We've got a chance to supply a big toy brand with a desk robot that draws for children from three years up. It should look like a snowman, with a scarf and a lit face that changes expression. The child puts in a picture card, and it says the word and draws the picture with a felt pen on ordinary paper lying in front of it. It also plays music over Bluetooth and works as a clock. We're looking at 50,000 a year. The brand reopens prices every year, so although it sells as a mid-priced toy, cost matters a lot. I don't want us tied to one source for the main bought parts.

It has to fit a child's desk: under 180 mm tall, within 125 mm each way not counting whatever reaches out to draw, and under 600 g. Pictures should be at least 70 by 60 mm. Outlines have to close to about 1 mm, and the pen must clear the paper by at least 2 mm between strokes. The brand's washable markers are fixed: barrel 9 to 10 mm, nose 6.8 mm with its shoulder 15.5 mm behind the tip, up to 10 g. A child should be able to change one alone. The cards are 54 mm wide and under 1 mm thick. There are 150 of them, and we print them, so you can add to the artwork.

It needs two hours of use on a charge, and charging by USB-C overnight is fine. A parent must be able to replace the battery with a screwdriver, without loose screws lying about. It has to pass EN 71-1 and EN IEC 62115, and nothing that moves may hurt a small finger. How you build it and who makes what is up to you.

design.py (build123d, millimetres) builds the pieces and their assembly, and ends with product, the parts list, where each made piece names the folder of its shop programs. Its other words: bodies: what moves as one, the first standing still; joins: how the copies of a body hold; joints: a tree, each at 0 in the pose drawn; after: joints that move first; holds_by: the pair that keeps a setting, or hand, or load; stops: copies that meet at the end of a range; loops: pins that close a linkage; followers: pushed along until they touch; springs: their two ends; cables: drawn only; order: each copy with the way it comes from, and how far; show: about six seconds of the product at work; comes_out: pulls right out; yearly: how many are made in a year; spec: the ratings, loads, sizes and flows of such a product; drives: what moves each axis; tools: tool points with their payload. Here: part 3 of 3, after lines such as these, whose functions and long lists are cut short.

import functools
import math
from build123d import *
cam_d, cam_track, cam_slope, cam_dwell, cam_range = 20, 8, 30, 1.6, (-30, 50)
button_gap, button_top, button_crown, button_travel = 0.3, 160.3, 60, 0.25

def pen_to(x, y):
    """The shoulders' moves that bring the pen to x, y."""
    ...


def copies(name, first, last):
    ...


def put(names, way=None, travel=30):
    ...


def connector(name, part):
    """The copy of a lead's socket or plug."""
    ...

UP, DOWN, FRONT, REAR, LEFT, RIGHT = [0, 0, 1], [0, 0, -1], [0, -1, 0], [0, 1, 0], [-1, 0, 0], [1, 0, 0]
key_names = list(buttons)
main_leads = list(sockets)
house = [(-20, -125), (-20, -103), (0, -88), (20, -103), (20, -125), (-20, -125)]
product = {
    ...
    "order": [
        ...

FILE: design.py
        {"group": "cradle", "steps": [put("Cradle-1"), put("Hinge pin-1", LEFT, 15), put("Hinge pin-2", RIGHT, 15)]},
        put("@cradle", UP, 40),
        put("Lift spring-1", UP, 30),
        {"group": "deck", "steps": [put("Deck-1"), put(copies("Cell foam", 1, 2), DOWN, 10)]},
        put("@deck", UP, 40),
        put(copies("Screw", 1, 3), UP, 50),
        put("Lift cam-1", UP, 50),

        *[{"group": f"{side.lower()} arm", "steps": [put(f"{side} upper arm-1"), put(f"Shoulder hub-{k}", DOWN), put(f"{side} bias spring-1", UP, 15)]}
          for k, side in enumerate(("Left", "Right"), 1)],
        # The cover lies on its back; the spring is squeezed in between the jaw and the end wall, and stays there by its own force.
        {"group": "clamp", "steps": [put("Clamp cover-1"), put("Clamp jaw-1", DOWN), put("Jaw spring-1", DOWN, 15)]},
        {"group": "forearms", "steps": [
            put("Right forearm-1"), put("Left forearm-1", DOWN), put("Pen sleeve-1", DOWN), put("@clamp", UP), put(copies("Small screw", 3, 4), DOWN), put("Top cap-2", UP, 10)]},
        # Each arm is pressed on its shaft by itself, in open view, with the motor's can on an anvil; its bias spring is then wound and hooked behind the boss.
        {"group": "plotter", "steps": [
            put("Motor plate-1"), put(["Stepper-1", "Stepper shaft-1"], UP), put(["Stepper-2", "Stepper shaft-2"], UP), put(copies("Motor screw", 1, 4), UP),
            put("@left arm", DOWN), put("@right arm", DOWN), put("@forearms", UP),
            put("Elbow spring-1", UP, 15), put("Washer screw-1", UP), put("Top cap-1", UP, 10),
            put("Elbow spring-2", DOWN, 15), put("Washer screw-2", DOWN), put(copies("Bottom cap", 1, 2), DOWN, 10)]},
        put("@plotter", UP, 60),
        put(copies("Screw", 5, 6), UP, 40),
        put("Screw-4", UP, 40),
        {"group": "controller", "steps": [put("Main board-1"), put([connector(name, "socket") for name in main_leads], UP, 10)]},
        put("@controller", UP),
        put(copies("Screw", 7, 10), UP),
        {"group": "display", "steps": [put("Light mask-1"), put("Light guide-1", REAR), put("Face board-1", REAR), put(copies("Small screw", 5, 6), REAR)]},
        {"group": "keys", "steps": [put("Key board-1"), *[put([f"Switch-{k}", f"Switch plunger-{k}"], UP, 10) for k in (1, 2, 3)]]},
        {"group": "back of head", "steps": [
            put("Rear head shell-1"), put("Speaker gasket-1", FRONT, 60), put("Speaker-1", FRONT, 60), put(copies("Washer screw", 3, 4), FRONT, 60),
            put("Card tray-1", FRONT, 50), put("Reader board-1", FRONT, 50), put(copies("Reader screw", 1, 2), FRONT, 50)]},
        {"group": "head", "steps": [
            put("Front head shell-1"), put("Face window-1", REAR, 50), put("@display", REAR, 50), put(copies("Small screw", 7, 8), REAR, 40),
            *[put(f"{name} button-1", REAR) for name in key_names], put("@keys", REAR), put("Neck clamp-1", REAR),
            put("@back of head", REAR, 40), put(copies("Screw", 11, 14), REAR, 70)]},
        {"group": "top", "steps": [put("Body dome-1"), put("Scarf-1", UP), put("@head", UP), put(copies("Screw", 15, 18), DOWN, 70)]},
        put([connector(name, "plug") for name in main_leads], UP, 15),
        put("@top", UP, 60),
        put(copies("Screw", 19, 22), DOWN, 70),
        put(connector("cell", "plug"), DOWN, 20),
        put("Cell-1", DOWN),
        {"group": "door", "steps": [put("Cell door-1"), put(copies("Door screw", 1, 3), DOWN, 20), put(copies("Door clip", 1, 3), LEFT, 6)]},
        put("@door", DOWN, 20),
        put(copies("Foot", 1, 4), DOWN, 10),
        put(["Marker barrel-1", "Marker plug-1", "Marker nib-1"], UP, 75),
    ],
    "show": [
        {"move": {"draw button": button_travel}, "seconds": 0.2},
        {"move": {"draw button": 0}, "light": True, "seconds": 0.2},
        {"move": {"lift cam": cam_range[1]}, "seconds": 0.5},
        {"move": pen_to(*house[0]), "seconds": 0.8},
        {"move": {"lift cam": 0}, "seconds": 0.5},
        *[{"move": pen_to(x, y), "seconds": 0.7} for x, y in house[1:]],
        {"move": {"lift cam": cam_range[1]}, "seconds": 0.5},
        {"move": {"left shoulder": 0, "right shoulder": 0}, "seconds": 0.8},
    ],
    "spec": {"grams": 510, "size": [None, None, 160], "volts": 3.7, "watts": 3.7, "run_hours": 2},
}
